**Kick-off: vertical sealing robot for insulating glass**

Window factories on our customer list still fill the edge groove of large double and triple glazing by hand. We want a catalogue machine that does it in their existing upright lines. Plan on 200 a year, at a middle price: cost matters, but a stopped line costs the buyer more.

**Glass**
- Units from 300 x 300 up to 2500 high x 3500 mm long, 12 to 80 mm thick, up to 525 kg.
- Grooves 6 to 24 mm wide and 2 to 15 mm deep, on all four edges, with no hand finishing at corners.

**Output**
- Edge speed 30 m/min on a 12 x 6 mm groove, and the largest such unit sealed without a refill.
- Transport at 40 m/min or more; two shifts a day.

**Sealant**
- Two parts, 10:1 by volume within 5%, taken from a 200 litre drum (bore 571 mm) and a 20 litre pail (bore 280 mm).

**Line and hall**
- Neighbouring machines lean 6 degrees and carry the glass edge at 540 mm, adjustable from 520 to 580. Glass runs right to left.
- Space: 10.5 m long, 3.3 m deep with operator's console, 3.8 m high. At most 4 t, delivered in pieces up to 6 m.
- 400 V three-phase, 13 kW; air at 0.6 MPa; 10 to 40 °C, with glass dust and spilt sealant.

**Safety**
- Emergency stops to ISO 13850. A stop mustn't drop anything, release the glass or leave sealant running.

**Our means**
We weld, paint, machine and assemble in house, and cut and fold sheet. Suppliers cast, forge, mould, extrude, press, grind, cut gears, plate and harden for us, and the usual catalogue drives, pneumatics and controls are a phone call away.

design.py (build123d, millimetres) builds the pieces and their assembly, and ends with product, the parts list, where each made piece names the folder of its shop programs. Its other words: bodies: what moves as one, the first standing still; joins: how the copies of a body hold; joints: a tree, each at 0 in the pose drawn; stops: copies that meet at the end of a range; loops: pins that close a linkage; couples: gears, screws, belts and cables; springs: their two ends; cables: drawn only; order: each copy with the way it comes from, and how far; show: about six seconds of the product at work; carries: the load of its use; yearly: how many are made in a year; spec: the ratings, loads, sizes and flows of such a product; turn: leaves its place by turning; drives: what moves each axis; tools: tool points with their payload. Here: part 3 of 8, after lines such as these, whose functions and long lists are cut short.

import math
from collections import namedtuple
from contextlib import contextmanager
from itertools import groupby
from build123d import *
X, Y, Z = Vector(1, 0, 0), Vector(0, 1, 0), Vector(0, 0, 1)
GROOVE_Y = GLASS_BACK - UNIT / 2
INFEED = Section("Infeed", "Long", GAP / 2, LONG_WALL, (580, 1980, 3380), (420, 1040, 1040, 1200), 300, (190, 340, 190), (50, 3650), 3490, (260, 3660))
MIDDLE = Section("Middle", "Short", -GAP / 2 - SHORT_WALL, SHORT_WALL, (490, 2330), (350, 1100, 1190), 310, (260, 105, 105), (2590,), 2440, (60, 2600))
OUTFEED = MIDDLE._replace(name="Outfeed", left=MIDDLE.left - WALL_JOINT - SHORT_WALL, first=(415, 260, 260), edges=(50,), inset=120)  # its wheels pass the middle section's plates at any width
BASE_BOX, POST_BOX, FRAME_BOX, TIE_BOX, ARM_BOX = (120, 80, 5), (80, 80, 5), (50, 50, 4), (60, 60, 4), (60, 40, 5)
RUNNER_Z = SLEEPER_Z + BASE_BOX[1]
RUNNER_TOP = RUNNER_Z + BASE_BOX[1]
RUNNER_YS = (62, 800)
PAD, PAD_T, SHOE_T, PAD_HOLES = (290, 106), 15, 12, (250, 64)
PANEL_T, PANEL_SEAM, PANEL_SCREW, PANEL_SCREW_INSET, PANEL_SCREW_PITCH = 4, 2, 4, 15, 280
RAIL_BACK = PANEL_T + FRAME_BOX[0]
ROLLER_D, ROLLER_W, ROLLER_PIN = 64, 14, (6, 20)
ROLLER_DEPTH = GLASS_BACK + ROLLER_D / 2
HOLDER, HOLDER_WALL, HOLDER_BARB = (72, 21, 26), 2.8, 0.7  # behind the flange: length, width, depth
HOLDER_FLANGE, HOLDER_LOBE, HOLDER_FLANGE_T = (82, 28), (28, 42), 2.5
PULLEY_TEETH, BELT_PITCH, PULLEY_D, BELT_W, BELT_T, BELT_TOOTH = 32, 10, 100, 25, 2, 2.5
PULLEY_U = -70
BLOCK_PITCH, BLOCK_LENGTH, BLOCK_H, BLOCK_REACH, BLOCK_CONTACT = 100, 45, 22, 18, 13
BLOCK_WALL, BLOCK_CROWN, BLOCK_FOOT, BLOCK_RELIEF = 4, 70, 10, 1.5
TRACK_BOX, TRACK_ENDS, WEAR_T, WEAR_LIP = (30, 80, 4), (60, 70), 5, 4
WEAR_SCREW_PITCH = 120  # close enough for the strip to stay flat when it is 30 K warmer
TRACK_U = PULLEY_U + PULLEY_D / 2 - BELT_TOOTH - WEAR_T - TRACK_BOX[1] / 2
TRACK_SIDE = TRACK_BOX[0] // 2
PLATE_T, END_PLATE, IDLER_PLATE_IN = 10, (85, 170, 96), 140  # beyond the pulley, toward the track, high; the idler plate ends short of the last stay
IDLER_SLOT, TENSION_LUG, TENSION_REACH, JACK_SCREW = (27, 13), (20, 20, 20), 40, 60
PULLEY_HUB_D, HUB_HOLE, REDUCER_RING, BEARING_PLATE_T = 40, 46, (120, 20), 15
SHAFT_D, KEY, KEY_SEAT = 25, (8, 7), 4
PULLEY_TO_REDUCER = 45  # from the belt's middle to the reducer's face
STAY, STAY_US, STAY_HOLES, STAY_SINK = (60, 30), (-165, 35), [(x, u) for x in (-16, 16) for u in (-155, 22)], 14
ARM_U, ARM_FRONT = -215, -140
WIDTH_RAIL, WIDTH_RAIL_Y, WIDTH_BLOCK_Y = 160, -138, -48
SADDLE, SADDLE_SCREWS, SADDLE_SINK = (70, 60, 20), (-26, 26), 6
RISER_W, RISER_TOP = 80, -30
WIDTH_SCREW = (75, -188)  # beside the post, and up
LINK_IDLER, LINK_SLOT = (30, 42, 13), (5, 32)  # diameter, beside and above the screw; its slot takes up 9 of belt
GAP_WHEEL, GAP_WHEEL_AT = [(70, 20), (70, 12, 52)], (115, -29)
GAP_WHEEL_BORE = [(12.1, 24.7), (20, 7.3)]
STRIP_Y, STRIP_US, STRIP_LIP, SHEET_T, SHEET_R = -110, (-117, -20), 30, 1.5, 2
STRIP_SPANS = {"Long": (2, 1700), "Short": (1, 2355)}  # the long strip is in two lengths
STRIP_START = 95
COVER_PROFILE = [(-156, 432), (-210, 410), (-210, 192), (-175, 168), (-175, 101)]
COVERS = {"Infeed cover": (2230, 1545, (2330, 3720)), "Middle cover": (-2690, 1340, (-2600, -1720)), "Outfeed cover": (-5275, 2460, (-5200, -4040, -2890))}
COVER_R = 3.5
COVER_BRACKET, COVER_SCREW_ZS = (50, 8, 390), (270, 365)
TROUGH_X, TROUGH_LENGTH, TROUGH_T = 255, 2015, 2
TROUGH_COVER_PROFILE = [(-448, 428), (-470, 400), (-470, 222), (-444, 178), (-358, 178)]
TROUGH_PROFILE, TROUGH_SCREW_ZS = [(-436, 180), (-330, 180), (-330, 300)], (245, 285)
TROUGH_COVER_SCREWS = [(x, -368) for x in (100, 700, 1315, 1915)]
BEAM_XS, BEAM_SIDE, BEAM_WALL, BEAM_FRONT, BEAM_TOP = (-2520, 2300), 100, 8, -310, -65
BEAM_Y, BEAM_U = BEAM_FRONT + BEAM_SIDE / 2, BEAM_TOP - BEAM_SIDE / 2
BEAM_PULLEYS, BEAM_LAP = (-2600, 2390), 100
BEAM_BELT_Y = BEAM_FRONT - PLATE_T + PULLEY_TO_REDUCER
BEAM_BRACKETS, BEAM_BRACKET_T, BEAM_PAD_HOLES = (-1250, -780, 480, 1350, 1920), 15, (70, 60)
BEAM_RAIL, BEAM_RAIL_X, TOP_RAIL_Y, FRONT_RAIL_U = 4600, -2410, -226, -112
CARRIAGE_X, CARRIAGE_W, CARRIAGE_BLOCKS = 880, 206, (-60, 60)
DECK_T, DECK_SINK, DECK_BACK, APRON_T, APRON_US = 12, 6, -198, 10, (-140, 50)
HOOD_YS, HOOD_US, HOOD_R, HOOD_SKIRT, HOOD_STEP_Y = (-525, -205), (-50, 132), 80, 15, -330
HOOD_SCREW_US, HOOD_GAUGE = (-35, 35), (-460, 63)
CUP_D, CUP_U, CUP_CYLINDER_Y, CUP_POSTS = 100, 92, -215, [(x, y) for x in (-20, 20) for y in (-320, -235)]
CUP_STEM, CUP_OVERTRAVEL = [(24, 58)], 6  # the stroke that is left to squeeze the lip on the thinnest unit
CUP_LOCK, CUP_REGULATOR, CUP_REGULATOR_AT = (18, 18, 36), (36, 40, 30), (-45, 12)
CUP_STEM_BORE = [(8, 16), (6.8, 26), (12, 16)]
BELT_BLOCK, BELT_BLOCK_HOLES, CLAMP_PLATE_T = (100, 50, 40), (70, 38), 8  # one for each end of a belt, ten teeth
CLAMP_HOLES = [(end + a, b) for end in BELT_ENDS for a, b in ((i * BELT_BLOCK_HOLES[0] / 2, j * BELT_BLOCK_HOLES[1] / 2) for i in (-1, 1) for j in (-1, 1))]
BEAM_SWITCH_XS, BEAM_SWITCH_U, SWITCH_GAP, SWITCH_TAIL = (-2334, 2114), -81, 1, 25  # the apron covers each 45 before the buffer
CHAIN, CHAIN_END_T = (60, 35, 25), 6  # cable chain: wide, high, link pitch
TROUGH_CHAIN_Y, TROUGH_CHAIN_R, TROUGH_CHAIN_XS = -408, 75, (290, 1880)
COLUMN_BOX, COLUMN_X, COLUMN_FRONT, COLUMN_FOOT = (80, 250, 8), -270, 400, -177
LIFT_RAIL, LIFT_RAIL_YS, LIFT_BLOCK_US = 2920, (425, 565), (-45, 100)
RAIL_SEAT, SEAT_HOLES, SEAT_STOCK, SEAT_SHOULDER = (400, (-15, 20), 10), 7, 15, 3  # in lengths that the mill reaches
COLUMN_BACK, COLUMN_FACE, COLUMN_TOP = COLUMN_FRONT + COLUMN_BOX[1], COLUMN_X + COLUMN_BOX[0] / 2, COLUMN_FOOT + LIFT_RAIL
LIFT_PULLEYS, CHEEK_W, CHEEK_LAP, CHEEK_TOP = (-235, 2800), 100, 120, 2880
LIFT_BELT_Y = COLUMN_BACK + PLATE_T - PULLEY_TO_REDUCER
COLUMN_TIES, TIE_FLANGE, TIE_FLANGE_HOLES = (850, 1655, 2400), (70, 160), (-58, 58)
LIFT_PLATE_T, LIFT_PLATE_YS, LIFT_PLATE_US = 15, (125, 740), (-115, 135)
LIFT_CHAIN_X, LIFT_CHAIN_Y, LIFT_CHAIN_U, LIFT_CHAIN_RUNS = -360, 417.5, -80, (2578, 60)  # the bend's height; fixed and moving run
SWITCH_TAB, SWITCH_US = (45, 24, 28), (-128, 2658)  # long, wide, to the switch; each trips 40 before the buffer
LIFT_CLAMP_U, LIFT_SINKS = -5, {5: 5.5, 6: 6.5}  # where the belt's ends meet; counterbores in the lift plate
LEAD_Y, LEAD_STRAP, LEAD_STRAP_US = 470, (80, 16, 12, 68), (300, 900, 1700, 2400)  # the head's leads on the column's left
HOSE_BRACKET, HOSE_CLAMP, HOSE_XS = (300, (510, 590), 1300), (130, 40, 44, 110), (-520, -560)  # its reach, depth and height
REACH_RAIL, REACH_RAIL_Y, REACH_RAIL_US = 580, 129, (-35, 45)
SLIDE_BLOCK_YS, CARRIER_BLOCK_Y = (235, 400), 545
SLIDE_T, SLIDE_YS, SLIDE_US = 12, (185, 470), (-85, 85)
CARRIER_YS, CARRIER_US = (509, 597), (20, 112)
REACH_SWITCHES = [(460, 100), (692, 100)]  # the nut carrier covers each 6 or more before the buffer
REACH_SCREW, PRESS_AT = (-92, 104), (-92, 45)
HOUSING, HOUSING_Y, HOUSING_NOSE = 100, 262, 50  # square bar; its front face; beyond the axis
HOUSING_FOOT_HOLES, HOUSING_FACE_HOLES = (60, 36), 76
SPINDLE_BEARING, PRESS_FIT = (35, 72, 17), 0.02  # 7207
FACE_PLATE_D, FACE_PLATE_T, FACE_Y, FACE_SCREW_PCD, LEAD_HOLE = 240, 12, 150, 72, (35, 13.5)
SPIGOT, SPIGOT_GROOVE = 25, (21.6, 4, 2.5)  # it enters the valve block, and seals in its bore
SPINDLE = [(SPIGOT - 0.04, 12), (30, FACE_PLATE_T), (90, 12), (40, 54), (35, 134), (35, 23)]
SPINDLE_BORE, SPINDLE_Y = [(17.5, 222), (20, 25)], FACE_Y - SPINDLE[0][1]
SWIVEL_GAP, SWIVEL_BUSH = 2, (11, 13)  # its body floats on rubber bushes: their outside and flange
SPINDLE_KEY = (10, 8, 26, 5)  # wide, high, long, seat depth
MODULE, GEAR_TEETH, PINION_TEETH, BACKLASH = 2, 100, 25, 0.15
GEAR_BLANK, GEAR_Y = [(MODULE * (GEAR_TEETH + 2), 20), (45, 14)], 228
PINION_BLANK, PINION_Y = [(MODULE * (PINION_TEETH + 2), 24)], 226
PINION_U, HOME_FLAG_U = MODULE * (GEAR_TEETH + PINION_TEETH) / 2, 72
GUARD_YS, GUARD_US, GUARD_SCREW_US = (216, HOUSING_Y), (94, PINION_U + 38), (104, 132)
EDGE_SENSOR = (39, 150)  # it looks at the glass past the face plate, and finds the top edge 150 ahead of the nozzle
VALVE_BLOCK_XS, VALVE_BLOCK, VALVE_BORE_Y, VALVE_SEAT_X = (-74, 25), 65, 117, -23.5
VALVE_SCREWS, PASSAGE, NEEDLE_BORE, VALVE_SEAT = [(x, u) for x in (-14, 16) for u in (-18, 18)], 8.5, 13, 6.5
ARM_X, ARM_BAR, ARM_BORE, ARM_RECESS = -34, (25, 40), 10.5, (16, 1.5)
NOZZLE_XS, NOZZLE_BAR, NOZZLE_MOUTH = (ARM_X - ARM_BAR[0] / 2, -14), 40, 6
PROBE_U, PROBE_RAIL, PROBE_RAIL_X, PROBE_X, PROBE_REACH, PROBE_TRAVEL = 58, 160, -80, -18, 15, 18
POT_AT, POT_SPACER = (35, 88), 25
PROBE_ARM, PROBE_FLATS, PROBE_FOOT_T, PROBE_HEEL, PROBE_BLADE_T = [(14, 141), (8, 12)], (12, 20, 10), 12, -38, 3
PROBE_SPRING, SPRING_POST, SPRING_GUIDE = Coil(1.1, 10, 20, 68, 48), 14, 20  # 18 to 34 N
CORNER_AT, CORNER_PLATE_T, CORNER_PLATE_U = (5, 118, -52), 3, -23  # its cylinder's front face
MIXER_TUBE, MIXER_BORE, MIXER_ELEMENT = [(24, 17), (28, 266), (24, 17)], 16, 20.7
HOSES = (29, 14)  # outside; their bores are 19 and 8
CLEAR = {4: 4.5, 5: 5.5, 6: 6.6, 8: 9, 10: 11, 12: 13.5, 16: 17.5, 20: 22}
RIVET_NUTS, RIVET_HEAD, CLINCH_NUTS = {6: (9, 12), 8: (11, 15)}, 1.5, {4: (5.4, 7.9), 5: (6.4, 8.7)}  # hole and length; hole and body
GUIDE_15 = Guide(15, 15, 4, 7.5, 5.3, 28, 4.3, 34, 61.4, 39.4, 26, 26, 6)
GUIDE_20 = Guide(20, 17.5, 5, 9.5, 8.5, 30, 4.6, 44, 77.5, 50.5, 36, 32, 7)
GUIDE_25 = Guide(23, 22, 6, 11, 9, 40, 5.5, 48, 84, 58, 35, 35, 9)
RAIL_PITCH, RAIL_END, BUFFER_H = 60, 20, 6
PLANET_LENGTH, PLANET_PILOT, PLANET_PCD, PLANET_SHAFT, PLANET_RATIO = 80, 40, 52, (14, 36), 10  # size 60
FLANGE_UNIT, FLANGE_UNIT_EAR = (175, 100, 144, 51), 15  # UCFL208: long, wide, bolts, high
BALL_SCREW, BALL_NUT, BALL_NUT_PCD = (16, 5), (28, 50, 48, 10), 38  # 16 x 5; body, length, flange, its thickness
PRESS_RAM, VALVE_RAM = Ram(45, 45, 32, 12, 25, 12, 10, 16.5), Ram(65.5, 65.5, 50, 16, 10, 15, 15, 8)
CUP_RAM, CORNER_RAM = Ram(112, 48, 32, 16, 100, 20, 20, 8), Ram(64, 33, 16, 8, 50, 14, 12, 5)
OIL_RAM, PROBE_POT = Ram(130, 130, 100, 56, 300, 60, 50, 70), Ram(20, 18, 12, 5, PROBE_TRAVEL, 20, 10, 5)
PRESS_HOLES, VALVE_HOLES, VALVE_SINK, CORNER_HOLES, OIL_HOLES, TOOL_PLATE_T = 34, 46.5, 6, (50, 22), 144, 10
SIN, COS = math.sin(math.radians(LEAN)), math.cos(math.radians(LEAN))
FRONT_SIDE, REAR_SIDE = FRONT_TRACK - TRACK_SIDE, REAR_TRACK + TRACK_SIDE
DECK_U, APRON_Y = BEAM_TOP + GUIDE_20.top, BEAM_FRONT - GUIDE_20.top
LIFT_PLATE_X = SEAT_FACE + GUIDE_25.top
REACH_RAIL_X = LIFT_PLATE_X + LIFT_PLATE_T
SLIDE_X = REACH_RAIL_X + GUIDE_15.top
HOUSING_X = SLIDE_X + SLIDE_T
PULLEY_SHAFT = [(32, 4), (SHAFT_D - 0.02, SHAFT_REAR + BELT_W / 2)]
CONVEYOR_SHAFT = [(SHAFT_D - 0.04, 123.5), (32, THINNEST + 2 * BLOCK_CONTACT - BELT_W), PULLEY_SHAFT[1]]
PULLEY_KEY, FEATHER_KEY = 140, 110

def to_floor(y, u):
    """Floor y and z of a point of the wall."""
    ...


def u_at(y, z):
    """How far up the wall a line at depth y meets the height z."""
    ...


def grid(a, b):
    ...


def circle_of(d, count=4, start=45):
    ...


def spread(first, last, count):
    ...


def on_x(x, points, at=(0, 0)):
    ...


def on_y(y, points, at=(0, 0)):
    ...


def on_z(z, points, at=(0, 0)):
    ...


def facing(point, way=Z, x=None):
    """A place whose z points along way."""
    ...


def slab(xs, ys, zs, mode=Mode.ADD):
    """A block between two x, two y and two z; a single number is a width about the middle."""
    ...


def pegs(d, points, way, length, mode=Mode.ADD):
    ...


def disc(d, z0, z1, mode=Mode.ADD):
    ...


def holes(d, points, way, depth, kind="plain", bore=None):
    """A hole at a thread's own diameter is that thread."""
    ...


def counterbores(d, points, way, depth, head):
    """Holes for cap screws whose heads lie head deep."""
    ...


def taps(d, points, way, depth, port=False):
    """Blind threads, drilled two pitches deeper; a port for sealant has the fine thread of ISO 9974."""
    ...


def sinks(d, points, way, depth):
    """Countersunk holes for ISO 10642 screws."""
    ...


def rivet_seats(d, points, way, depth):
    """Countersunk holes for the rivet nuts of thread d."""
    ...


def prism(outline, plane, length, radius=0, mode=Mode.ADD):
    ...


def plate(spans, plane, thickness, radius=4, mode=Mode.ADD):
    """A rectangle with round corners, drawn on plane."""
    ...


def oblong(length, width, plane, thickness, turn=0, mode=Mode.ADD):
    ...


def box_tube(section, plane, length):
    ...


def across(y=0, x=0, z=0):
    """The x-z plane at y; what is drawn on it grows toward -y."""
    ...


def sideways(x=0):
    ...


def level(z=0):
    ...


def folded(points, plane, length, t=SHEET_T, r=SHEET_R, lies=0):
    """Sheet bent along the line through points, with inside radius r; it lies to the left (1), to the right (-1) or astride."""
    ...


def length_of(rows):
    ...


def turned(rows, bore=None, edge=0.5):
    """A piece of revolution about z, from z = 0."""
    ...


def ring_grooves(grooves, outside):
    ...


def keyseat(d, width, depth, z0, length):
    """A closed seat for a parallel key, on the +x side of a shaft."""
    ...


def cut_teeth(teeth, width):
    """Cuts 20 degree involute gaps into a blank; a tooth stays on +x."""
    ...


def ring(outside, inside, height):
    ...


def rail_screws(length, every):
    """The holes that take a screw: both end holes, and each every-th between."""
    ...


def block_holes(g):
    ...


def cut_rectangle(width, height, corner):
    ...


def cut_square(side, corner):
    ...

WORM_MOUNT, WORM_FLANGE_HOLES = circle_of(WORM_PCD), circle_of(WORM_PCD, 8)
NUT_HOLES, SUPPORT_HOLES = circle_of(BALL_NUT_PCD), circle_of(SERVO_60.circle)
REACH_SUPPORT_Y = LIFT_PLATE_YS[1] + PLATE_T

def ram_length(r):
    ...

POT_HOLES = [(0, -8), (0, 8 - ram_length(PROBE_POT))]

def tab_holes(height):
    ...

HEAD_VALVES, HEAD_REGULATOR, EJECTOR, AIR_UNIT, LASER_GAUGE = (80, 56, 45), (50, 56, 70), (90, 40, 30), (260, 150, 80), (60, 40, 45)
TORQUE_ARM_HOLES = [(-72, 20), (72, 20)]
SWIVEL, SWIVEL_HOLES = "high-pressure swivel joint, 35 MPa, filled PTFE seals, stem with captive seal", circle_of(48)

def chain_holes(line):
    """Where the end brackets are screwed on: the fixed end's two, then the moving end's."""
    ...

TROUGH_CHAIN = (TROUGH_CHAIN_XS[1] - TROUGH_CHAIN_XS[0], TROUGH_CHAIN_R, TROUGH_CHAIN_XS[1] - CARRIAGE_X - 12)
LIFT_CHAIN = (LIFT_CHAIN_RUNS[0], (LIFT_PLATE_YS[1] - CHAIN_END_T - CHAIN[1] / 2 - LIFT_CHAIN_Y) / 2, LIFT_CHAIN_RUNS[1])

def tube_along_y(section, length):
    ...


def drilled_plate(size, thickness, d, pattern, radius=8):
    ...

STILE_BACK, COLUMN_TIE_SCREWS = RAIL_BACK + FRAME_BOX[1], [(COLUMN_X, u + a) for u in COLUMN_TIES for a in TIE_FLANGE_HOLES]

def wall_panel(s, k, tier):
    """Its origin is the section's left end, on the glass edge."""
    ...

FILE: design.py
def make_infeed_lower_panel_3():
    return wall_panel(INFEED, 2, "lower")


def make_infeed_upper_panel_3():
    return wall_panel(INFEED, 2, "upper")


def make_infeed_lower_panel_4():
    return wall_panel(INFEED, 3, "lower")


def make_infeed_upper_panel_4():
    return wall_panel(INFEED, 3, "upper")


def make_middle_lower_panel_1():
    return wall_panel(MIDDLE, 0, "lower")


def make_middle_upper_panel_1():
    return wall_panel(MIDDLE, 0, "upper")


def make_middle_lower_panel_2():
    return wall_panel(MIDDLE, 1, "lower")


def make_middle_upper_panel_2():
    return wall_panel(MIDDLE, 1, "upper")


def make_middle_lower_panel_3():
    return wall_panel(MIDDLE, 2, "lower")


def make_middle_upper_panel_3():
    return wall_panel(MIDDLE, 2, "upper")


def make_outfeed_lower_panel_1():
    return wall_panel(OUTFEED, 0, "lower")


def make_outfeed_upper_panel_1():
    return wall_panel(OUTFEED, 0, "upper")


def make_outfeed_lower_panel_2():
    return wall_panel(OUTFEED, 1, "lower")

def make_outfeed_upper_panel_2():
    return wall_panel(OUTFEED, 1, "upper")


def make_outfeed_lower_panel_3():
    return wall_panel(OUTFEED, 2, "lower")


def make_outfeed_upper_panel_3():
    return wall_panel(OUTFEED, 2, "upper")


HOLDER_BARBS = (-22, 22)


def holder_shell():
    """The panel's face is z = 0; the barbs catch behind the panel."""
    length, width, depth = HOLDER
    with BuildPart() as part:
        with BuildSketch():
            SlotOverall(*HOLDER_FLANGE)
            SlotOverall(HOLDER_LOBE[1], HOLDER_LOBE[0], rotation=90)
        extrude(amount=HOLDER_FLANGE_T)
        with BuildSketch():
            Polygon(*cut_rectangle(length, width, 2.5))
        extrude(amount=-depth, taper=0.6)
        with BuildSketch(level(HOLDER_FLANGE_T)):
            Polygon(*cut_rectangle(length - 2 * HOLDER_WALL + 0.6, width - 2 * HOLDER_WALL, 1.2))
        extrude(amount=-depth - HOLDER_FLANGE_T, taper=0.6, mode=Mode.SUBTRACT)
        for x in HOLDER_BARBS:
            for side in (-1, 1):
                wall, behind = side * (width / 2 - 1), -PANEL_T - 0.3
                prism([(wall, behind), (side * (width / 2 + HOLDER_BARB), behind), (wall, behind - 8)], sideways(x - 4), 8)
        for side in (-1, 1):  # thrust pads for the roller's hub
            wall, face, top = side * (width / 2 - 1), side * (ROLLER_W / 2 + 0.15), 4.5 - ROLLER_DEPTH
            prism([(wall, top), (face + side * 0.15, top), (face, -depth), (wall, -depth)], sideways(-4.5), 9)
    return part.part


def make_roller_holder():
    shell = holder_shell()
    with BuildPart() as part:
        add(shell)
        holes(ROLLER_PIN[0] - 0.1, [(0, -HOLDER[1], -ROLLER_DEPTH)], Y, 2 * HOLDER[1])
    return part.part


# ================================================================ conveyors; x counts from the drive pulley
def drive_x(s):
    return s.left + s.length - s.inset - s.centres


def wear_screws(s):
    return spread(TRACK_ENDS[0] + 30, s.centres - TRACK_ENDS[1] - 30, round(s.centres / WEAR_SCREW_PITCH))


def strip_starts(s):
    count, length = STRIP_SPANS[s.kind]
    return [STRIP_START + k * (length + 2) for k in range(count)]


def strip_screws(s):
    return spread(150, STRIP_SPANS[s.kind][1] - 325, 4)


def track(s):
    with BuildPart() as part:
        box_tube(TRACK_BOX, sideways(TRACK_ENDS[0]), s.centres - sum(TRACK_ENDS))
        holes(4, [(x, 0, TRACK_BOX[1] / 2) for x in wear_screws(s)], -Z, TRACK_BOX[2])
        rivet_seats(6, [(a + b, -TRACK_SIDE, 0) for a in strip_starts(s) for b in strip_screws(s)], Y, TRACK_BOX[2])
    return part.part


def wear_outline():
    """About its middle; the lips take the side thrust of the V blocks."""
    groove, top = BELT_W / 2 + 0.3, (WEAR_T + WEAR_LIP) / 2
    half = [(TRACK_SIDE, -top), (TRACK_SIDE, top), (groove, top), (groove, top - WEAR_LIP)]
    return half + [(-y, z) for y, z in half[::-1]]


def wear_strip(s):
    with BuildPart() as part:
        prism(wear_outline(), sideways(TRACK_ENDS[0]), s.centres - sum(TRACK_ENDS))
        sinks(4, [(x, 0, (WEAR_T - WEAR_LIP) / 2) for x in wear_screws(s)], -Z, WEAR_T)
    return part.part


def track_strip(s):
    with BuildPart() as part:
        folded([(STRIP_Y, STRIP_US[0]), (STRIP_Y, STRIP_US[1]), (STRIP_Y + STRIP_LIP, STRIP_US[1])], sideways(), STRIP_SPANS[s.kind][1], lies=1)
        holes(CLEAR[6], [(x, STRIP_Y, TRACK_U) for x in strip_screws(s)], -Y, SHEET_T)
    return part.part


def make_long_track():
    return track(INFEED)


def make_short_track():
    return track(MIDDLE)


def make_long_wear_strip():
    return wear_strip(INFEED)


def make_short_wear_strip():
    return wear_strip(MIDDLE)


def make_long_track_cover():
    return track_strip(INFEED)


def make_short_track_cover():
    return track_strip(MIDDLE)


def v_block_body(inset=0):
    """The block's outside, or with inset the room in it. Slope and top are crowned, so that no corner lifts the glass as the block tips round a pulley."""
    width, middle, back = BLOCK_REACH + BELT_W / 2, (BELT_W / 2 - BLOCK_REACH) / 2, PULLEY_D / 2 + BELT_T
    contact, slope = Vector(0, -BLOCK_CONTACT, -PULLEY_U - back), Vector(0, 0.6, -0.8)
    with BuildPart() as part:
        with BuildSketch():
            with Locations(*[(side * (BLOCK_LENGTH - inset) / 4, middle) for side in ((-1, 1) if inset else (0,))]):
                Polygon(*cut_rectangle((BLOCK_LENGTH - 3 * inset) / (2 if inset else 1), width - 2 * inset, 1.5 if inset else 2))
        extrude(amount=BLOCK_H + 1, taper=2)
        for centre, axis, radius in ((contact + slope * BLOCK_CROWN, slope.cross(X), BLOCK_CROWN), (-Z * back, Y, back + BLOCK_H)):
            with Locations(facing(centre, axis)):
                Cylinder(radius - inset, 4 * BLOCK_LENGTH, mode=Mode.INTERSECT)
    return part.part


def make_v_block():
    """Half of the V; its slope takes one pane's edge. Only the foot in its middle is welded to the belt; the two heels rest there and lift off at the pulleys."""
    outside, pockets = v_block_body(), v_block_body(BLOCK_WALL)
    with BuildPart() as part:
        add(outside)
        add(pockets, mode=Mode.SUBTRACT)
        for side in (-1, 1):
            slab((side * BLOCK_FOOT / 2, side * (BLOCK_LENGTH / 2 - BLOCK_WALL - 2.5)), 2 * BLOCK_LENGTH, (0, BLOCK_RELIEF), Mode.SUBTRACT)
    return part.part


FLANGE_UNIT_HOLES = [(-FLANGE_UNIT[2] / 2, 0), (FLANGE_UNIT[2] / 2, 0)]


def make_reducer_plate():
    with BuildPart() as part:
        plate(((-END_PLATE[0], END_PLATE[1]), END_PLATE[2]), across(), PLATE_T)
        holes(HUB_HOLE, [(0, 0, 0)], -Y, PLATE_T)
        sinks(8, on_y(-PLATE_T, WORM_MOUNT), Y, PLATE_T)
    return part.part


def make_bearing_plate():
    with BuildPart() as part:
        plate(((-END_PLATE[0], END_PLATE[1]), END_PLATE[2]), across(), BEARING_PLATE_T)
        holes(PULLEY_HUB_D + 16, [(0, 0, 0)], -Y, BEARING_PLATE_T)
        holes(12, on_y(0, FLANGE_UNIT_HOLES), -Y, BEARING_PLATE_T)
    return part.part


def make_idler_plate():
    with BuildPart() as part:
        plate(((-IDLER_PLATE_IN, END_PLATE[0]), END_PLATE[2]), across(), PLATE_T)
        oblong(*IDLER_SLOT, across(), PLATE_T, mode=Mode.SUBTRACT)
    return part.part


def make_tension_lug():
    with BuildPart() as part:
        slab(*TENSION_LUG)
        holes(8, [(0, 0, -TENSION_LUG[2] / 2)], Z, TENSION_LUG[2])
    return part.part


def make_reducer_ring():
    with BuildPart() as part:
        disc(REDUCER_RING[0], 0, REDUCER_RING[1])
        disc(HUB_HOLE, 0, REDUCER_RING[1], Mode.SUBTRACT)
        holes(CLEAR[8], on_z(0, WORM_MOUNT), Z, REDUCER_RING[1])
    return part.part


def make_track_stay():
    with BuildPart() as part:
        slab(STAY[0], (0, STAY[1]), STAY_US)
        counterbores(8, on_y(0, STAY_HOLES), Y, STAY[1], STAY_SINK)  # the V blocks pass close by
    return part.part


def make_stay_pad():
    with BuildPart() as part:
        slab(STAY[0], (-PLATE_T, 0), STAY_US)
        holes(8, on_y(-PLATE_T, STAY_HOLES), Y, PLATE_T)
    return part.part


SADDLE_U = ARM_U + GUIDE_20.top
RISER_SCREWS = [(x, SADDLE_U + SADDLE[2] / 2) for x in SADDLE_SCREWS]
SADDLE_HOLES = [(b, WIDTH_BLOCK_Y + a) for a, b in block_holes(GUIDE_20)]


def make_track_riser():
    (x, u), half = WIDTH_SCREW, RISER_W / 2
    with BuildPart() as part:
        prism([(-half, RISER_TOP), (-half, SADDLE_U), (x - 30, SADDLE_U), (x - 30, u - 28), (x + 32, u - 28), (x + 32, u + 30), (half, u + 60), (half, RISER_TOP)], across(), PLATE_T, 5)
        holes(BALL_NUT[0] + 0.4, [(x, 0, u)], -Y, PLATE_T)
        holes(CLEAR[5], on_y(0, NUT_HOLES, WIDTH_SCREW), -Y, PLATE_T)
        holes(CLEAR[8], on_y(0, RISER_SCREWS), -Y, PLATE_T)
    return part.part


def make_track_saddle():
    with BuildPart() as part:
        slab(SADDLE[0], (FRONT_SIDE, FRONT_SIDE + SADDLE[1]), (SADDLE_U, SADDLE_U + SADDLE[2]))
        counterbores(5, on_z(SADDLE_U + SADDLE[2], SADDLE_HOLES), -Z, SADDLE[2], SADDLE_SINK)
        taps(8, on_y(FRONT_SIDE, RISER_SCREWS), Y, 18)
    return part.part


WIDTH_RAIL_SCREWS = [(0, WIDTH_RAIL_Y + a) for a in rail_screws(WIDTH_RAIL, 2)]


def make_track_arm():
    with BuildPart() as part:
        box_tube(ARM_BOX, across(RAIL_BACK), RAIL_BACK - ARM_FRONT)
        holes(5, on_z(ARM_BOX[1] / 2, WIDTH_RAIL_SCREWS), -Z, ARM_BOX[2])
    return part.part


def make_screw_plate():
    with BuildPart() as part:
        plate(((POST_BOX[0] / 2 - WIDTH_SCREW[0], LINK_IDLER[1] + 16), (-35, LINK_SLOT[1] + 16)), across(), PLATE_T)
        oblong(LINK_SLOT[1] - LINK_SLOT[0] + CLEAR[8], CLEAR[8], across(0, LINK_IDLER[1], sum(LINK_SLOT) / 2), PLATE_T, 90, Mode.SUBTRACT)
        holes(26, [(0, 0, 0)], -Y, PLATE_T)
        holes(5, on_y(0, SUPPORT_HOLES), -Y, PLATE_T)
    return part.part


def make_gap_wheel_bracket():
    with BuildPart() as part:
        plate(((END_PLATE[0] - GAP_WHEEL_AT[0], 18), (-40, 16)), across(PLATE_T / 2), PLATE_T)
        holes(10, [(0, PLATE_T / 2, 0)], -Y, PLATE_T)
    return part.part


def make_gap_wheel():
    with BuildPart() as part:
        turned(GAP_WHEEL, GAP_WHEEL_BORE)
    return part.part


def key_starts(rows):
    """Where the pulley's key begins, and the feather key if the shaft has one."""
    return [(length_of(rows[:-1]) + 4, PULLEY_KEY), (6, FEATHER_KEY)][: len(rows) - 1]


def keyed_shaft(rows):
    with BuildPart() as part:
        turned(rows)
        for start, length in key_starts(rows):
            keyseat(SHAFT_D, KEY[0], KEY_SEAT, start, length)
        taps(8, [(0, 0, length_of(rows))], -Z, 20)
    return part.part


def make_conveyor_shaft():
    return keyed_shaft(CONVEYOR_SHAFT)


def make_pulley_shaft():
    return keyed_shaft(PULLEY_SHAFT)


def make_idler_spacer():
    return ring(30, 14, PULLEY_TO_REDUCER - PLATE_T - TRACK_SIDE)


# ================================================================ front covers
def front_cover(name):
    x0, length, brackets = COVERS[name]
    with BuildPart() as part:
        folded(COVER_PROFILE, sideways(), length, r=COVER_R)
        holes(CLEAR[5], [(x - x0, COVER_PROFILE[1][0] - SHEET_T, z) for x in brackets for z in COVER_SCREW_ZS], Y, 2 * SHEET_T)
    return part.part


def make_infeed_cover():
    return front_cover("Infeed cover")


def make_middle_cover():
    return front_cover("Middle cover")


def make_outfeed_cover():
    return front_cover("Outfeed cover")


def make_cover_bracket():
    (width, t, top), y = COVER_BRACKET, COVER_PROFILE[1][0] + SHEET_T / 2
    with BuildPart() as part:
        folded([(y, top), (y, RUNNER_TOP), (RUNNER_YS[0], RUNNER_TOP)], sideways(-width / 2), width, t, 1.5 * t, lies=1)
        holes(5, [(0, y, z) for z in COVER_SCREW_ZS], Y, t)
    return part.part


TROUGH_FLOOR, TROUGH_BACK = TROUGH_PROFILE[0][1] + TROUGH_T / 2, TROUGH_PROFILE[-1][0] + TROUGH_T / 2
TROUGH_SCREWS = [(x, z) for x in BEAM_BRACKETS if x > TROUGH_X for z in TROUGH_SCREW_ZS]
TROUGH_CHAIN_AT = Location(Plane((TROUGH_CHAIN_XS[1], TROUGH_CHAIN_Y, TROUGH_FLOOR + CHAIN[1] / 2 + TROUGH_CHAIN_R), x_dir=-X, z_dir=Y))
TROUGH_CHAIN_ENDS = [[(TROUGH_CHAIN_AT * Location(p)).position for p in spots] for spots in chain_holes(TROUGH_CHAIN)]


def make_chain_trough():
    with BuildPart() as part:
        folded(TROUGH_PROFILE, sideways(), TROUGH_LENGTH, TROUGH_T)
        holes(CLEAR[6], on_y(TROUGH_BACK, TROUGH_SCREWS, (-TROUGH_X, 0)), -Y, TROUGH_T)
        holes(CLINCH_NUTS[5][0], [p - X * TROUGH_X for p in TROUGH_CHAIN_ENDS[0]], -Z, TROUGH_T)
        holes(CLINCH_NUTS[5][0], on_z(TROUGH_FLOOR, TROUGH_COVER_SCREWS), -Z, TROUGH_T)
    return part.part


def make_trough_cover():
    with BuildPart() as part:
        folded(TROUGH_COVER_PROFILE, sideways(), TROUGH_LENGTH, TROUGH_T, COVER_R)
        holes(CLEAR[5], on_z(TROUGH_FLOOR - TROUGH_T, TROUGH_COVER_SCREWS), -Z, TROUGH_T)
        holes(11, [p - Vector(TROUGH_X, 0, TROUGH_T) for p in TROUGH_CHAIN_ENDS[0]], -Z, TROUGH_T)  # room for the nuts of the chain's screws
    return part.part


# ================================================================ suction beam and carriage
BEAM_GROOVES, BEAM_END_PLATE, BEAM_END_TOP = (-20, 20), 265, -5
BEAM_END_SCREWS = [(x, BEAM_U + u) for x in (25, 80) for u in (-8, 32)]  # from the plate's inner end
BEAM_ENDS = ((BEAM_XS[0] + BEAM_LAP, -1), (BEAM_XS[1] - BEAM_LAP, 1))  # that end's x, and the way outward
BEAM_RAIL_SCREWS = [BEAM_RAIL_X + a for a in rail_screws(BEAM_RAIL, 3)]


def beam_outline():
    a, c = BEAM_SIDE / 2, 2
    side = [(a - c, -a), (a, c - a), *[p for g in BEAM_GROOVES for p in ((a, g - 4), (a - 2.5, g - 2), (a - 2.5, g + 2), (a, g + 4))], (a, a - c), (a - c, a)]
    return side + [(-y, -z) for y, z in side]


def beam_void():
    return cut_square(BEAM_SIDE - 2 * BEAM_WALL, 3)


def make_suction_beam():
    a, length = BEAM_SIDE / 2, BEAM_XS[1] - BEAM_XS[0]
    with BuildPart() as part:
        prism(beam_outline(), sideways(BEAM_XS[0]), length)
        prism(beam_void(), sideways(BEAM_XS[0]), length, mode=Mode.SUBTRACT)
        holes(5, [(x, TOP_RAIL_Y - BEAM_Y, a) for x in BEAM_RAIL_SCREWS], -Z, BEAM_WALL)
        holes(5, [(x, -a, FRONT_RAIL_U - BEAM_U) for x in BEAM_RAIL_SCREWS], Y, BEAM_WALL)
        holes(12, [(x, -a, BEAM_SWITCH_U - BEAM_U) for x in BEAM_SWITCH_XS], Y, BEAM_WALL + 3)
        holes(8, [p for x in BEAM_BRACKETS for p in on_z(-a, grid(*BEAM_PAD_HOLES), (x, 0))], Z, BEAM_WALL)
        for way in (Y, -Y):
            holes(8, [(end + out * x, -way.Y * a, u - BEAM_U) for end, out in BEAM_ENDS for x, u in BEAM_END_SCREWS], way, BEAM_WALL)
    return part.part


def make_beam_bracket():
    under, face = BEAM_TOP - BEAM_SIDE - PLATE_T, RUNNER_YS[0] - BASE_BOX[0] / 2
    top = TROUGH_SCREW_ZS[1] + 15
    outline = [(face, RUNNER_TOP), (face + 55, RUNNER_TOP), (face + 55, top), (-170, top), to_floor(BEAM_FRONT + BEAM_SIDE - 5, under), to_floor(BEAM_FRONT + 5, under)]
    with BuildPart() as part:
        prism([*outline, (TROUGH_BACK, top + 20), (TROUGH_BACK, RUNNER_TOP), (-90, RUNNER_TOP), (face, RUNNER_Z + 12)], sideways(-BEAM_BRACKET_T / 2), BEAM_BRACKET_T)
        taps(6, [(0, TROUGH_BACK, z) for z in TROUGH_SCREW_ZS], Y, 13)
    return part.part


def make_beam_pad():
    return drilled_plate((BEAM_SIDE, BEAM_SIDE), PLATE_T, CLEAR[8], grid(*BEAM_PAD_HOLES))


def beam_end_plate(out):
    """Its origin is the inner end; it reaches along x to the side out."""
    plate((tuple(sorted((0, out * BEAM_END_PLATE))), (BEAM_TOP - BEAM_SIDE, BEAM_END_TOP)), across(), PLATE_T, 6)
    holes(CLEAR[8], [(out * x, 0, u) for x, u in BEAM_END_SCREWS], -Y, PLATE_T)


def make_beam_drive_plate():
    axis = (BEAM_PULLEYS[1] - BEAM_ENDS[1][0], BEAM_TOP)
    with BuildPart() as part:
        beam_end_plate(1)
        holes(HUB_HOLE, on_y(0, [axis]), -Y, PLATE_T)
        sinks(8, on_y(0, WORM_MOUNT, axis), -Y, PLATE_T)
    return part.part


def make_beam_idler_plate():
    with BuildPart() as part:
        beam_end_plate(-1)
        oblong(*IDLER_SLOT, across(0, BEAM_PULLEYS[0] - BEAM_ENDS[0][0], BEAM_TOP), PLATE_T, mode=Mode.SUBTRACT)
    return part.part


def make_beam_guard_plate():
    with BuildPart() as part:
        beam_end_plate(1)
    return part.part


def make_switch_tab():
    length, width, reach = SWITCH_TAB
    with BuildPart() as part:
        plate(((-length, 0), width), sideways(-PLATE_T / 2), PLATE_T, 2)
        holes(12, [(-PLATE_T / 2, -reach, 0)], X, PLATE_T)
    return part.part


DECK_TOP = DECK_U + DECK_T
DECK_SCREWS = [(x + a, TOP_RAIL_Y + b) for x in CARRIAGE_BLOCKS for a, b in block_holes(GUIDE_20)]
APRON_SCREWS = [(x + a, FRONT_RAIL_U + b) for x in CARRIAGE_BLOCKS for a, b in block_holes(GUIDE_20)]
DECK_EDGE_SCREWS = [(x, DECK_U + DECK_T / 2) for x in (-80, 0, 80)]
CHAIN_BRACKET_SCREWS, EJECTOR_AT = [(-14, -100), (14, -100)], (40, 12)


def make_carriage_deck():
    with BuildPart() as part:
        plate((CARRIAGE_W, (APRON_Y, DECK_BACK)), level(DECK_U), DECK_T)
        counterbores(5, on_z(DECK_TOP, DECK_SCREWS), -Z, DECK_T, DECK_SINK)
        holes(6, on_z(DECK_U, CUP_POSTS), Z, DECK_T)
        holes(5, on_z(DECK_U, CLAMP_HOLES, (0, BEAM_BELT_Y)), Z, DECK_T)
        taps(6, on_y(APRON_Y, DECK_EDGE_SCREWS), Y, 23)
    return part.part


def make_carriage_apron():
    with BuildPart() as part:
        plate((CARRIAGE_W, APRON_US), across(APRON_Y), APRON_T)
        holes(CLEAR[5], on_y(APRON_Y, APRON_SCREWS), -Y, APRON_T)
        holes(CLEAR[6], on_y(APRON_Y, DECK_EDGE_SCREWS), -Y, APRON_T)
        holes(5, on_y(APRON_Y, CHAIN_BRACKET_SCREWS), -Y, APRON_T)
        for size, spot in ((EJECTOR, EJECTOR_AT), (CUP_REGULATOR, CUP_REGULATOR_AT)):
            holes(4, on_y(APRON_Y, tab_holes(size[1]), spot), -Y, APRON_T)
        for way in (X, -X):
            taps(5, [(-way.X * CARRIAGE_W / 2, APRON_Y - APRON_T / 2, u) for u in HOOD_SCREW_US], way, 12)
    return part.part


def make_belt_block():
    """Holds the belt, which lies in its groove, in the teeth of a clamp plate."""
    length, width, height = BELT_BLOCK
    with BuildPart() as part:
        slab(length, width, (-height, 0))
        slab(length, BELT_W + 1, (-BELT_T, 0), Mode.SUBTRACT)
        holes(CLEAR[5], on_z(0, grid(*BELT_BLOCK_HOLES)), -Z, height)
    return part.part


def make_cup_post():
    return ring(20, 8, CUP_U - CUP_RAM.high / 2 - DECK_TOP)


def make_cup_stem():
    with BuildPart() as part:
        turned(CUP_STEM, CUP_STEM_BORE)
        taps(12, [(0, 0, length_of(CUP_STEM))], -Z, CUP_STEM_BORE[-1][1])
        holes(5, [(CUP_STEM[0][0] / 2, 0, length_of(CUP_STEM) / 2)], -X, CUP_STEM[0][0] / 2)  # vacuum port
    return part.part


def make_chain_bracket():
    y, z = APRON_Y - APRON_T, TROUGH_CHAIN_ENDS[1][0].Z
    with BuildPart() as part:
        folded([to_floor(y, -85), to_floor(y, u_at(y, z)), (TROUGH_CHAIN_Y - CHAIN[0] / 2, z)], sideways(-25), 50, 3, 3, lies=-1)
        holes(CLEAR[5], [(x, *to_floor(y, u)) for x, u in CHAIN_BRACKET_SCREWS], Vector(0, -COS, SIN), 3)
        holes(CLEAR[5], [p - X * CARRIAGE_X for p in TROUGH_CHAIN_ENDS[1]], Z, 3)
    return part.part


def make_hood():
    with BuildPart() as part:
        folded([(HOOD_YS[0], HOOD_US[0]), (HOOD_YS[0], HOOD_US[1]), (HOOD_YS[1], HOOD_US[1])], sideways(-CARRIAGE_W / 2), CARRIAGE_W, r=HOOD_R - SHEET_T, lies=-1)
    return part.part


def hood_side(gauge):
    (front, back), (low, high) = HOOD_YS, HOOD_US
    with BuildPart() as part:
        with BuildSketch(sideways()) as side:
            Polygon((front, low), (HOOD_STEP_Y, low), (HOOD_STEP_Y, HOOD_SKIRT), (back, HOOD_SKIRT), (back, high), (front, high), align=None)
            fillet(side.vertices().sort_by_distance((front, high, 0))[0], HOOD_R)
        extrude(amount=SHEET_T)
        holes(CLEAR[5], [(0, APRON_Y - APRON_T / 2, u) for u in HOOD_SCREW_US], X, SHEET_T)
        if gauge:
            holes(40.4, [(0, *HOOD_GAUGE)], X, SHEET_T)
    return part.part


def make_left_hood_side():
    return hood_side(False)


def make_right_hood_side():
    return hood_side(True)


# ================================================================ column; its origin is on the column's middle, at the glass edge
LIFT_RAIL_SCREWS = [COLUMN_FOOT + a for a in rail_screws(LIFT_RAIL, 1)]
STRAP_SCREWS = [(LEAD_Y + side * LEAD_STRAP[3] / 2, u) for u in LEAD_STRAP_US for side in (-1, 1)]
COLUMN_SHOE_TOP = RUNNER_Z + PAD_T + SHOE_T


def make_column():
    with BuildPart() as part:
        box_tube(COLUMN_BOX, level(COLUMN_FOOT), LIFT_RAIL)
        holes(6, [(COLUMN_BOX[0] / 2, y - (COLUMN_FRONT + COLUMN_BACK) / 2, u) for y in LIFT_RAIL_YS for u in LIFT_RAIL_SCREWS], -X, COLUMN_BOX[2])
        holes(8, on_y(-COLUMN_BOX[1] / 2, COLUMN_TIE_SCREWS, (-COLUMN_X, 0)), Y, COLUMN_BOX[2])
        holes(5, on_x(-COLUMN_BOX[0] / 2, STRAP_SCREWS, (-(COLUMN_FRONT + COLUMN_BACK) / 2, 0)), X, COLUMN_BOX[2])
    return part.part


def make_rail_seat():
    """Welded to the column; all seats are then milled into one plane, with a shoulder that the rail is pushed against."""
    length, (near, far), thick = RAIL_SEAT
    with BuildPart() as part:
        slab(length, (near, far), (0, thick + SEAT_SHOULDER))
        slab(length, (near, GUIDE_25.width / 2), (thick, thick + SEAT_SHOULDER), Mode.SUBTRACT)
        holes(6, [(RAIL_PITCH * (k - SEAT_HOLES // 2), 0, thick) for k in range(SEAT_HOLES)], -Z, thick)
    return part.part


HOSE_CLAMP_AT = (sum(HOSE_XS) / 2, sum(HOSE_BRACKET[1]) / 2)
HOSE_CLAMP_SCREWS = [(side * HOSE_CLAMP[3] / 2, 0) for side in (-1, 1)]


def make_hose_bracket():
    """Reaches out between the runs of the chain; the sealant hoses hang from it in a loop of their own."""
    (reach, ys, u), root = HOSE_BRACKET, COLUMN_X - COLUMN_BOX[0] / 2
    with BuildPart() as part:
        plate(((root - reach, root), ys), level(u), PAD_T)
        holes(6, on_z(u, HOSE_CLAMP_SCREWS, HOSE_CLAMP_AT), Z, PAD_T)
    return part.part


def make_hose_clamp():
    length, width, height, _ = HOSE_CLAMP
    with BuildPart() as part:
        slab(length, width, (0, height))
        for x, d in zip(HOSE_XS, HOSES):
            holes(d, [(x - HOSE_CLAMP_AT[0], -width / 2, height / 2)], Y, width)
        holes(CLEAR[6], on_z(0, HOSE_CLAMP_SCREWS), Z, height)
    return part.part


def make_cable_strap():
    length, width, height, centres = LEAD_STRAP
    with BuildPart() as part:
        slab(length, width, (0, height))
        slab(centres - 12, width, (0, height - 3), Mode.SUBTRACT)
        holes(CLEAR[5], [(side * centres / 2, 0, 0) for side in (-1, 1)], Z, height)
    return part.part


def lower_cheek(back):
    slab(CHEEK_W, (-PLATE_T, 0), (u_at(back, COLUMN_SHOE_TOP), COLUMN_FOOT + CHEEK_LAP))


def make_column_leg():
    with BuildPart() as part:
        lower_cheek(COLUMN_FRONT)
    return part.part


def make_column_idler_leg():
    with BuildPart() as part:
        lower_cheek(COLUMN_BACK + PLATE_T)
        oblong(*IDLER_SLOT, across(0, 0, LIFT_PULLEYS[0]), PLATE_T, 90, Mode.SUBTRACT)
    return part.part


def make_column_cheek():
    with BuildPart() as part:
        slab(CHEEK_W, (-PLATE_T, 0), (COLUMN_TOP - CHEEK_LAP, CHEEK_TOP))
    return part.part


def make_column_drive_cheek():
    with BuildPart() as part:
        slab(CHEEK_W, (-PLATE_T, 0), (COLUMN_TOP - CHEEK_LAP, CHEEK_TOP))
        holes(HUB_HOLE, [(0, 0, LIFT_PULLEYS[1])], -Y, PLATE_T)
        sinks(8, on_y(-PLATE_T, WORM_MOUNT, (0, LIFT_PULLEYS[1])), Y, PLATE_T)
    return part.part


def make_column_cap():
    with BuildPart() as part:
        plate((CHEEK_W + 16, COLUMN_BOX[1] + 2 * PLATE_T + 12), level(), PLATE_T, 6)
    return part.part


def make_column_tie():
    with BuildPart() as part:
        tube_along_y(TIE_BOX, COLUMN_FRONT - STILE_BACK - 2 * PLATE_T)
    return part.part


def make_tie_flange():
    return drilled_plate(TIE_FLANGE, PLATE_T, CLEAR[8], [(0, u) for u in TIE_FLANGE_HOLES])

LIFT_CHAIN_AT = Location(Plane((LIFT_CHAIN_X, LIFT_CHAIN_Y + LIFT_CHAIN[1], LIFT_CHAIN_U), x_dir=Z, z_dir=-X))
LIFT_CHAIN_ENDS = [[(LIFT_CHAIN_AT * Location(p)).position for p in spots] for spots in chain_holes(LIFT_CHAIN)]


def make_chain_anchor():
    u = LIFT_CHAIN_ENDS[0][0].Z
    with BuildPart() as part:
        plate(((LIFT_CHAIN_X - 35, COLUMN_X - 10), (u - 25, u + 15)), across(COLUMN_FRONT), PLATE_T)
        holes(5, LIFT_CHAIN_ENDS[0], -Y, PLATE_T)
    return part.part


# ================================================================ head; the origin is on the turning axis, at the wall's face
def slide_screws(g, ys, us, upright=False):
    return [(y + (b if upright else a), u + (a if upright else b)) for y in ys for u in us for a, b in block_holes(g)]


LIFT_SCREWS = slide_screws(GUIDE_25, LIFT_RAIL_YS, LIFT_BLOCK_US, True)
SLIDE_SCREWS = slide_screws(GUIDE_15, SLIDE_BLOCK_YS, REACH_RAIL_US)
CARRIER_SCREWS = slide_screws(GUIDE_15, [CARRIER_BLOCK_Y], REACH_RAIL_US[1:])
REACH_RAIL_SCREWS = [REACH_RAIL_Y + a for a in rail_screws(REACH_RAIL, 1)]
LIFT_CLAMP_SCREWS = [(LIFT_BELT_Y + b, LIFT_CLAMP_U + a) for a, b in CLAMP_HOLES]
BULKHEAD_SCREWS = [(LIFT_PLATE_X + LIFT_PLATE_T / 2, u) for u in (-10, 55, 120)]
SWIVEL_PLATE_SCREWS = [(SLIDE_X + SLIDE_T / 2, u) for u in (-25, 10, 45)]
NUT_PLATE_SCREWS = [(SLIDE_X + SLIDE_T / 2, u) for u in (28, 62)]
HOUSING_MIDDLE, REGULATOR_X = HOUSING_Y + HOUSING / 2, -72
ROTARY_JOINT_Y = SPINDLE_Y + length_of(SPINDLE[:3])
TORQUE_ARM_SCREWS = [(ROTARY_JOINT_Y + z, u) for u, z in TORQUE_ARM_HOLES]


def make_lift_plate():
    with BuildPart() as part:
        plate((LIFT_PLATE_YS, LIFT_PLATE_US), sideways(LIFT_PLATE_X), LIFT_PLATE_T, 6)
        for d, spots in ((6, LIFT_SCREWS), (5, LIFT_CLAMP_SCREWS)):
            counterbores(d, on_x(REACH_RAIL_X, spots), -X, LIFT_PLATE_T, LIFT_SINKS[d])
        holes(12, on_x(LIFT_PLATE_X, REACH_SWITCHES), X, LIFT_PLATE_T)
        holes(4, [(LIFT_PLATE_X, y, u) for y in REACH_RAIL_SCREWS for u in REACH_RAIL_US], X, LIFT_PLATE_T)
        holes(18, on_x(LIFT_PLATE_X, grid(*HOUSING_FOOT_HOLES), (HOUSING_MIDDLE, 0)), X, LIFT_PLATE_T)  # for the key
        taps(6, on_y(LIFT_PLATE_YS[1], BULKHEAD_SCREWS), -Y, 23)
    return part.part


def make_reach_bulkhead():
    (x, u), chain = REACH_SCREW, LIFT_CHAIN_ENDS[1][0].Z
    with BuildPart() as part:
        arm = [(LIFT_PLATE_X, chain + 18), (LIFT_CHAIN_X - 35, chain + 18), (LIFT_CHAIN_X - 35, chain - 25)]
        prism([(REACH_RAIL_X, chain - 25), (x + 35, u - 45), (x + 35, u + 35), (LIFT_PLATE_X, u + 35), *arm], across(REACH_SUPPORT_Y), PLATE_T, 5)
        holes(26, on_y(REACH_SUPPORT_Y, [REACH_SCREW]), -Y, PLATE_T)
        holes(5, on_y(REACH_SUPPORT_Y, SUPPORT_HOLES, REACH_SCREW), -Y, PLATE_T)
        holes(CLEAR[6], on_y(REACH_SUPPORT_Y, BULKHEAD_SCREWS), -Y, PLATE_T)
        holes(CLEAR[5], LIFT_CHAIN_ENDS[1], Y, PLATE_T)
    return part.part


def make_slide_plate():
    with BuildPart() as part:
        plate((SLIDE_YS, SLIDE_US), sideways(SLIDE_X), SLIDE_T, 6)
        holes(CLEAR[4], on_x(SLIDE_X, SLIDE_SCREWS), X, SLIDE_T)
        holes(CLEAR[8], on_x(SLIDE_X, grid(*HOUSING_FOOT_HOLES), (HOUSING_MIDDLE, 0)), X, SLIDE_T)
        holes(5, on_x(SLIDE_X, TORQUE_ARM_SCREWS), X, SLIDE_T)
        taps(5, on_y(SLIDE_YS[1], SWIVEL_PLATE_SCREWS), -Y, 13)
    return part.part


def make_nut_carrier():
    with BuildPart() as part:
        plate((CARRIER_YS, CARRIER_US), sideways(SLIDE_X), SLIDE_T, 2)
        holes(CLEAR[4], on_x(SLIDE_X, CARRIER_SCREWS), X, SLIDE_T)
        taps(5, on_y(CARRIER_YS[0], NUT_PLATE_SCREWS), Y, 13)
    return part.part


def make_nut_plate():
    y = CARRIER_YS[0]
    with BuildPart() as part:
        plate(((SLIDE_X, REACH_SCREW[0] + 30), (CARRIER_US[0] - 2, REACH_SCREW[1] + 28)), across(y), PLATE_T)
        holes(BALL_NUT[0] + 0.4, on_y(y, [REACH_SCREW]), -Y, PLATE_T)
        holes(PRESS_RAM.rod + 2, on_y(y, [PRESS_AT]), -Y, PLATE_T)
        holes(CLEAR[5], on_y(y, NUT_HOLES, REACH_SCREW) + on_y(y, grid(PRESS_HOLES, PRESS_HOLES), PRESS_AT) + on_y(y, NUT_PLATE_SCREWS), -Y, PLATE_T)
    return part.part


def make_swivel_plate():
    y = SLIDE_YS[1]
    with BuildPart() as part:
        plate(((SLIDE_X, 40), (-40, 68)), across(y + PLATE_T), PLATE_T, 6)
        holes(MIXER_TUBE[1][0] + 2, [(0, y, 0)], Y, PLATE_T)
        holes(CLEAR[5], on_y(y, SWIVEL_PLATE_SCREWS), Y, PLATE_T)
        holes(SWIVEL_BUSH[0], on_y(y, SWIVEL_HOLES), Y, PLATE_T)
        holes(CLEAR[8], on_y(y, [PRESS_AT]), Y, PLATE_T)
    return part.part


HOUSING_BORE, HOUSING_SEAT, LEAD_IN = SPINDLE_BEARING[1] - 10, SPINDLE_BEARING[1] - PRESS_FIT, 0.8


def make_spindle_housing():
    with BuildPart() as part:
        slab((HOUSING_X, HOUSING_NOSE), HOUSING, HOUSING)
        holes(HOUSING_BORE, [(0, -HOUSING / 2, 0)], Y, HOUSING)
        for way in (Y, -Y):
            holes(HOUSING_SEAT, [way * (-HOUSING / 2)], way, SPINDLE_BEARING[2])
        chamfer([e for e in part.edges().filter_by(GeomType.CIRCLE) if abs(abs(e.arc_center.Y) - HOUSING / 2) < 0.01], LEAD_IN)
        taps(8, on_x(HOUSING_X, grid(*HOUSING_FOOT_HOLES)), X, 16)
        taps(6, on_y(-HOUSING / 2, grid(HOUSING_FACE_HOLES, HOUSING_FACE_HOLES)), Y, 13)
        taps(4, on_x(HOUSING_NOSE, tab_holes(HEAD_VALVES[1])), -X, 9)
        taps(4, on_z(-HOUSING / 2, tab_holes(HEAD_REGULATOR[1]), (REGULATOR_X, 0)), Z, 9)
    return part.part


def make_turn_motor_plate():
    with BuildPart() as part:
        plate((HOUSING, (-HOUSING / 2, GUARD_US[1])), across(), PLATE_T, 6)
        holes(HOUSING_BORE, [(0, 0, 0)], -Y, PLATE_T)
        holes(PLANET_PILOT + 0.3, [(0, 0, PINION_U)], -Y, PLATE_T)
        holes(12, on_y(0, [(0, HOME_FLAG_U), EDGE_SENSOR]), -Y, PLATE_T)
        sinks(6, on_y(-PLATE_T, grid(HOUSING_FACE_HOLES, HOUSING_FACE_HOLES)), Y, PLATE_T)
        sinks(5, on_y(-PLATE_T, circle_of(PLANET_PCD), (0, PINION_U)), Y, PLATE_T)
        for way in (X, -X):
            taps(4, [(-way.X * HOUSING / 2, -PLATE_T / 2, u) for u in GUARD_SCREW_US], way, 10)
    return part.part


def make_pinion_guard():
    x, (front, back), (low, high), relief = HOUSING / 2, GUARD_YS, GUARD_US, SHEET_R + 0.5
    with BuildPart() as part:
        folded([(-x, back), (-x, front), (x, front), (x, back)], level(low), high - low - relief, lies=-1)
        folded([(front, low), (front, high), (back, high)], sideways(relief - x), 2 * (x - relief), lies=1)
        holes(9, on_y(front, [EDGE_SENSOR]), -Y, SHEET_T)
        for way in (X, -X):
            holes(CLEAR[4], [(way.X * x, back - PLATE_T / 2, u) for u in GUARD_SCREW_US], way, SHEET_T)
    return part.part


GEAR_KEY_Z = GEAR_Y - SPINDLE_Y + 4


def make_spindle():
    with BuildPart() as part:
        turned(SPINDLE, SPINDLE_BORE)
        ring_grooves([SPIGOT_GROOVE], SPIGOT)
        keyseat(SPINDLE_BEARING[0], SPINDLE_KEY[0], SPINDLE_KEY[3], GEAR_KEY_Z, SPINDLE_KEY[2])
        holes(6, on_z(length_of(SPINDLE[:2]), circle_of(FACE_SCREW_PCD)), Z, SPINDLE[2][1])
        holes(LEAD_HOLE[1], [(0, LEAD_HOLE[0], length_of(SPINDLE[:2]))], Z, SPINDLE[2][1])
    return part.part


GEAR_BORE, PINION_BORE = [(SPINDLE_BEARING[0] + 0.05, length_of(GEAR_BLANK))], [(PLANET_SHAFT[0] + 0.02, length_of(PINION_BLANK))]
GEAR_KEYWAY, PINION_KEYWAY = (SPINDLE_KEY[0] + 0.04, 20.8), (5.04, 9.3)  # the keys slide in


def make_turn_gear():
    with BuildPart() as part:
        turned(GEAR_BLANK, GEAR_BORE)
        cut_teeth(GEAR_TEETH, GEAR_BLANK[0][1])
        slab((0, GEAR_KEYWAY[1]), GEAR_KEYWAY[0], (0, length_of(GEAR_BLANK)), Mode.SUBTRACT)
        holes(14, [(HOME_FLAG_U, 0, 0)], Z, GEAR_BLANK[0][1])  # home flag
    return part.part


def make_turn_pinion():
    with BuildPart() as part:
        turned(PINION_BLANK, PINION_BORE)
        cut_teeth(PINION_TEETH, PINION_BLANK[0][1])
        slab((0, PINION_KEYWAY[1]), PINION_KEYWAY[0], (0, length_of(PINION_BLANK)), Mode.SUBTRACT)
    return part.part


PROBE_RAIL_SCREWS = [(PROBE_RAIL_X + a, PROBE_U) for a in rail_screws(PROBE_RAIL, 2)]
POT_SCREWS = [(POT_AT[0] + z, POT_AT[1] + 6.5) for _, z in POT_HOLES]
PROBE_FOOT_Y = FACE_Y - GUIDE_15.top
PROBE_LUG_X = POT_AT[0] + PROBE_POT.tip + PROBE_TRAVEL
SPRING_SEAT = Vector(PROBE_HEEL - PROBE_SPRING.fitted, PROBE_FOOT_Y - PROBE_FOOT_T / 2, PROBE_U)
SPRING_POST_AT = (SPRING_SEAT.X - SPRING_POST / 2, PROBE_U)
CORNER_MOUNT = [(CORNER_AT[0] - ram_length(CORNER_RAM) / 2 + x, CORNER_AT[2] + u) for x, u in grid(*CORNER_HOLES)]


def make_face_plate():
    with BuildPart() as part:
        pegs(FACE_PLATE_D, [(0, 0, 0)], Y, FACE_PLATE_T)
        holes(SPINDLE[1][0] + 0.3, [(0, 0, 0)], Y, FACE_PLATE_T)
        holes(LEAD_HOLE[1], [(LEAD_HOLE[0], 0, 0)], Y, FACE_PLATE_T)
        sinks(6, on_y(0, circle_of(FACE_SCREW_PCD)), Y, FACE_PLATE_T)
        sinks(5, on_y(FACE_PLATE_T, [*CORNER_MOUNT, SPRING_POST_AT]), -Y, FACE_PLATE_T)
        holes(6, on_y(0, VALVE_SCREWS), Y, FACE_PLATE_T)
        holes(4, on_y(0, PROBE_RAIL_SCREWS + POT_SCREWS), Y, FACE_PLATE_T)
    return part.part


VALVE_FRONT, ARM_FRONT_Y = FACE_Y - VALVE_BLOCK, GROOVE_Y + NOZZLE_BAR / 2
ARM_SINK, ARM_SIDE = 7, ARM_X + ARM_BAR[0] / 2
DOWEL_PRESS, DOWEL_SLIP = 3.98, 4.03  # reamed: the dowels stay in the arm when the nozzle is changed
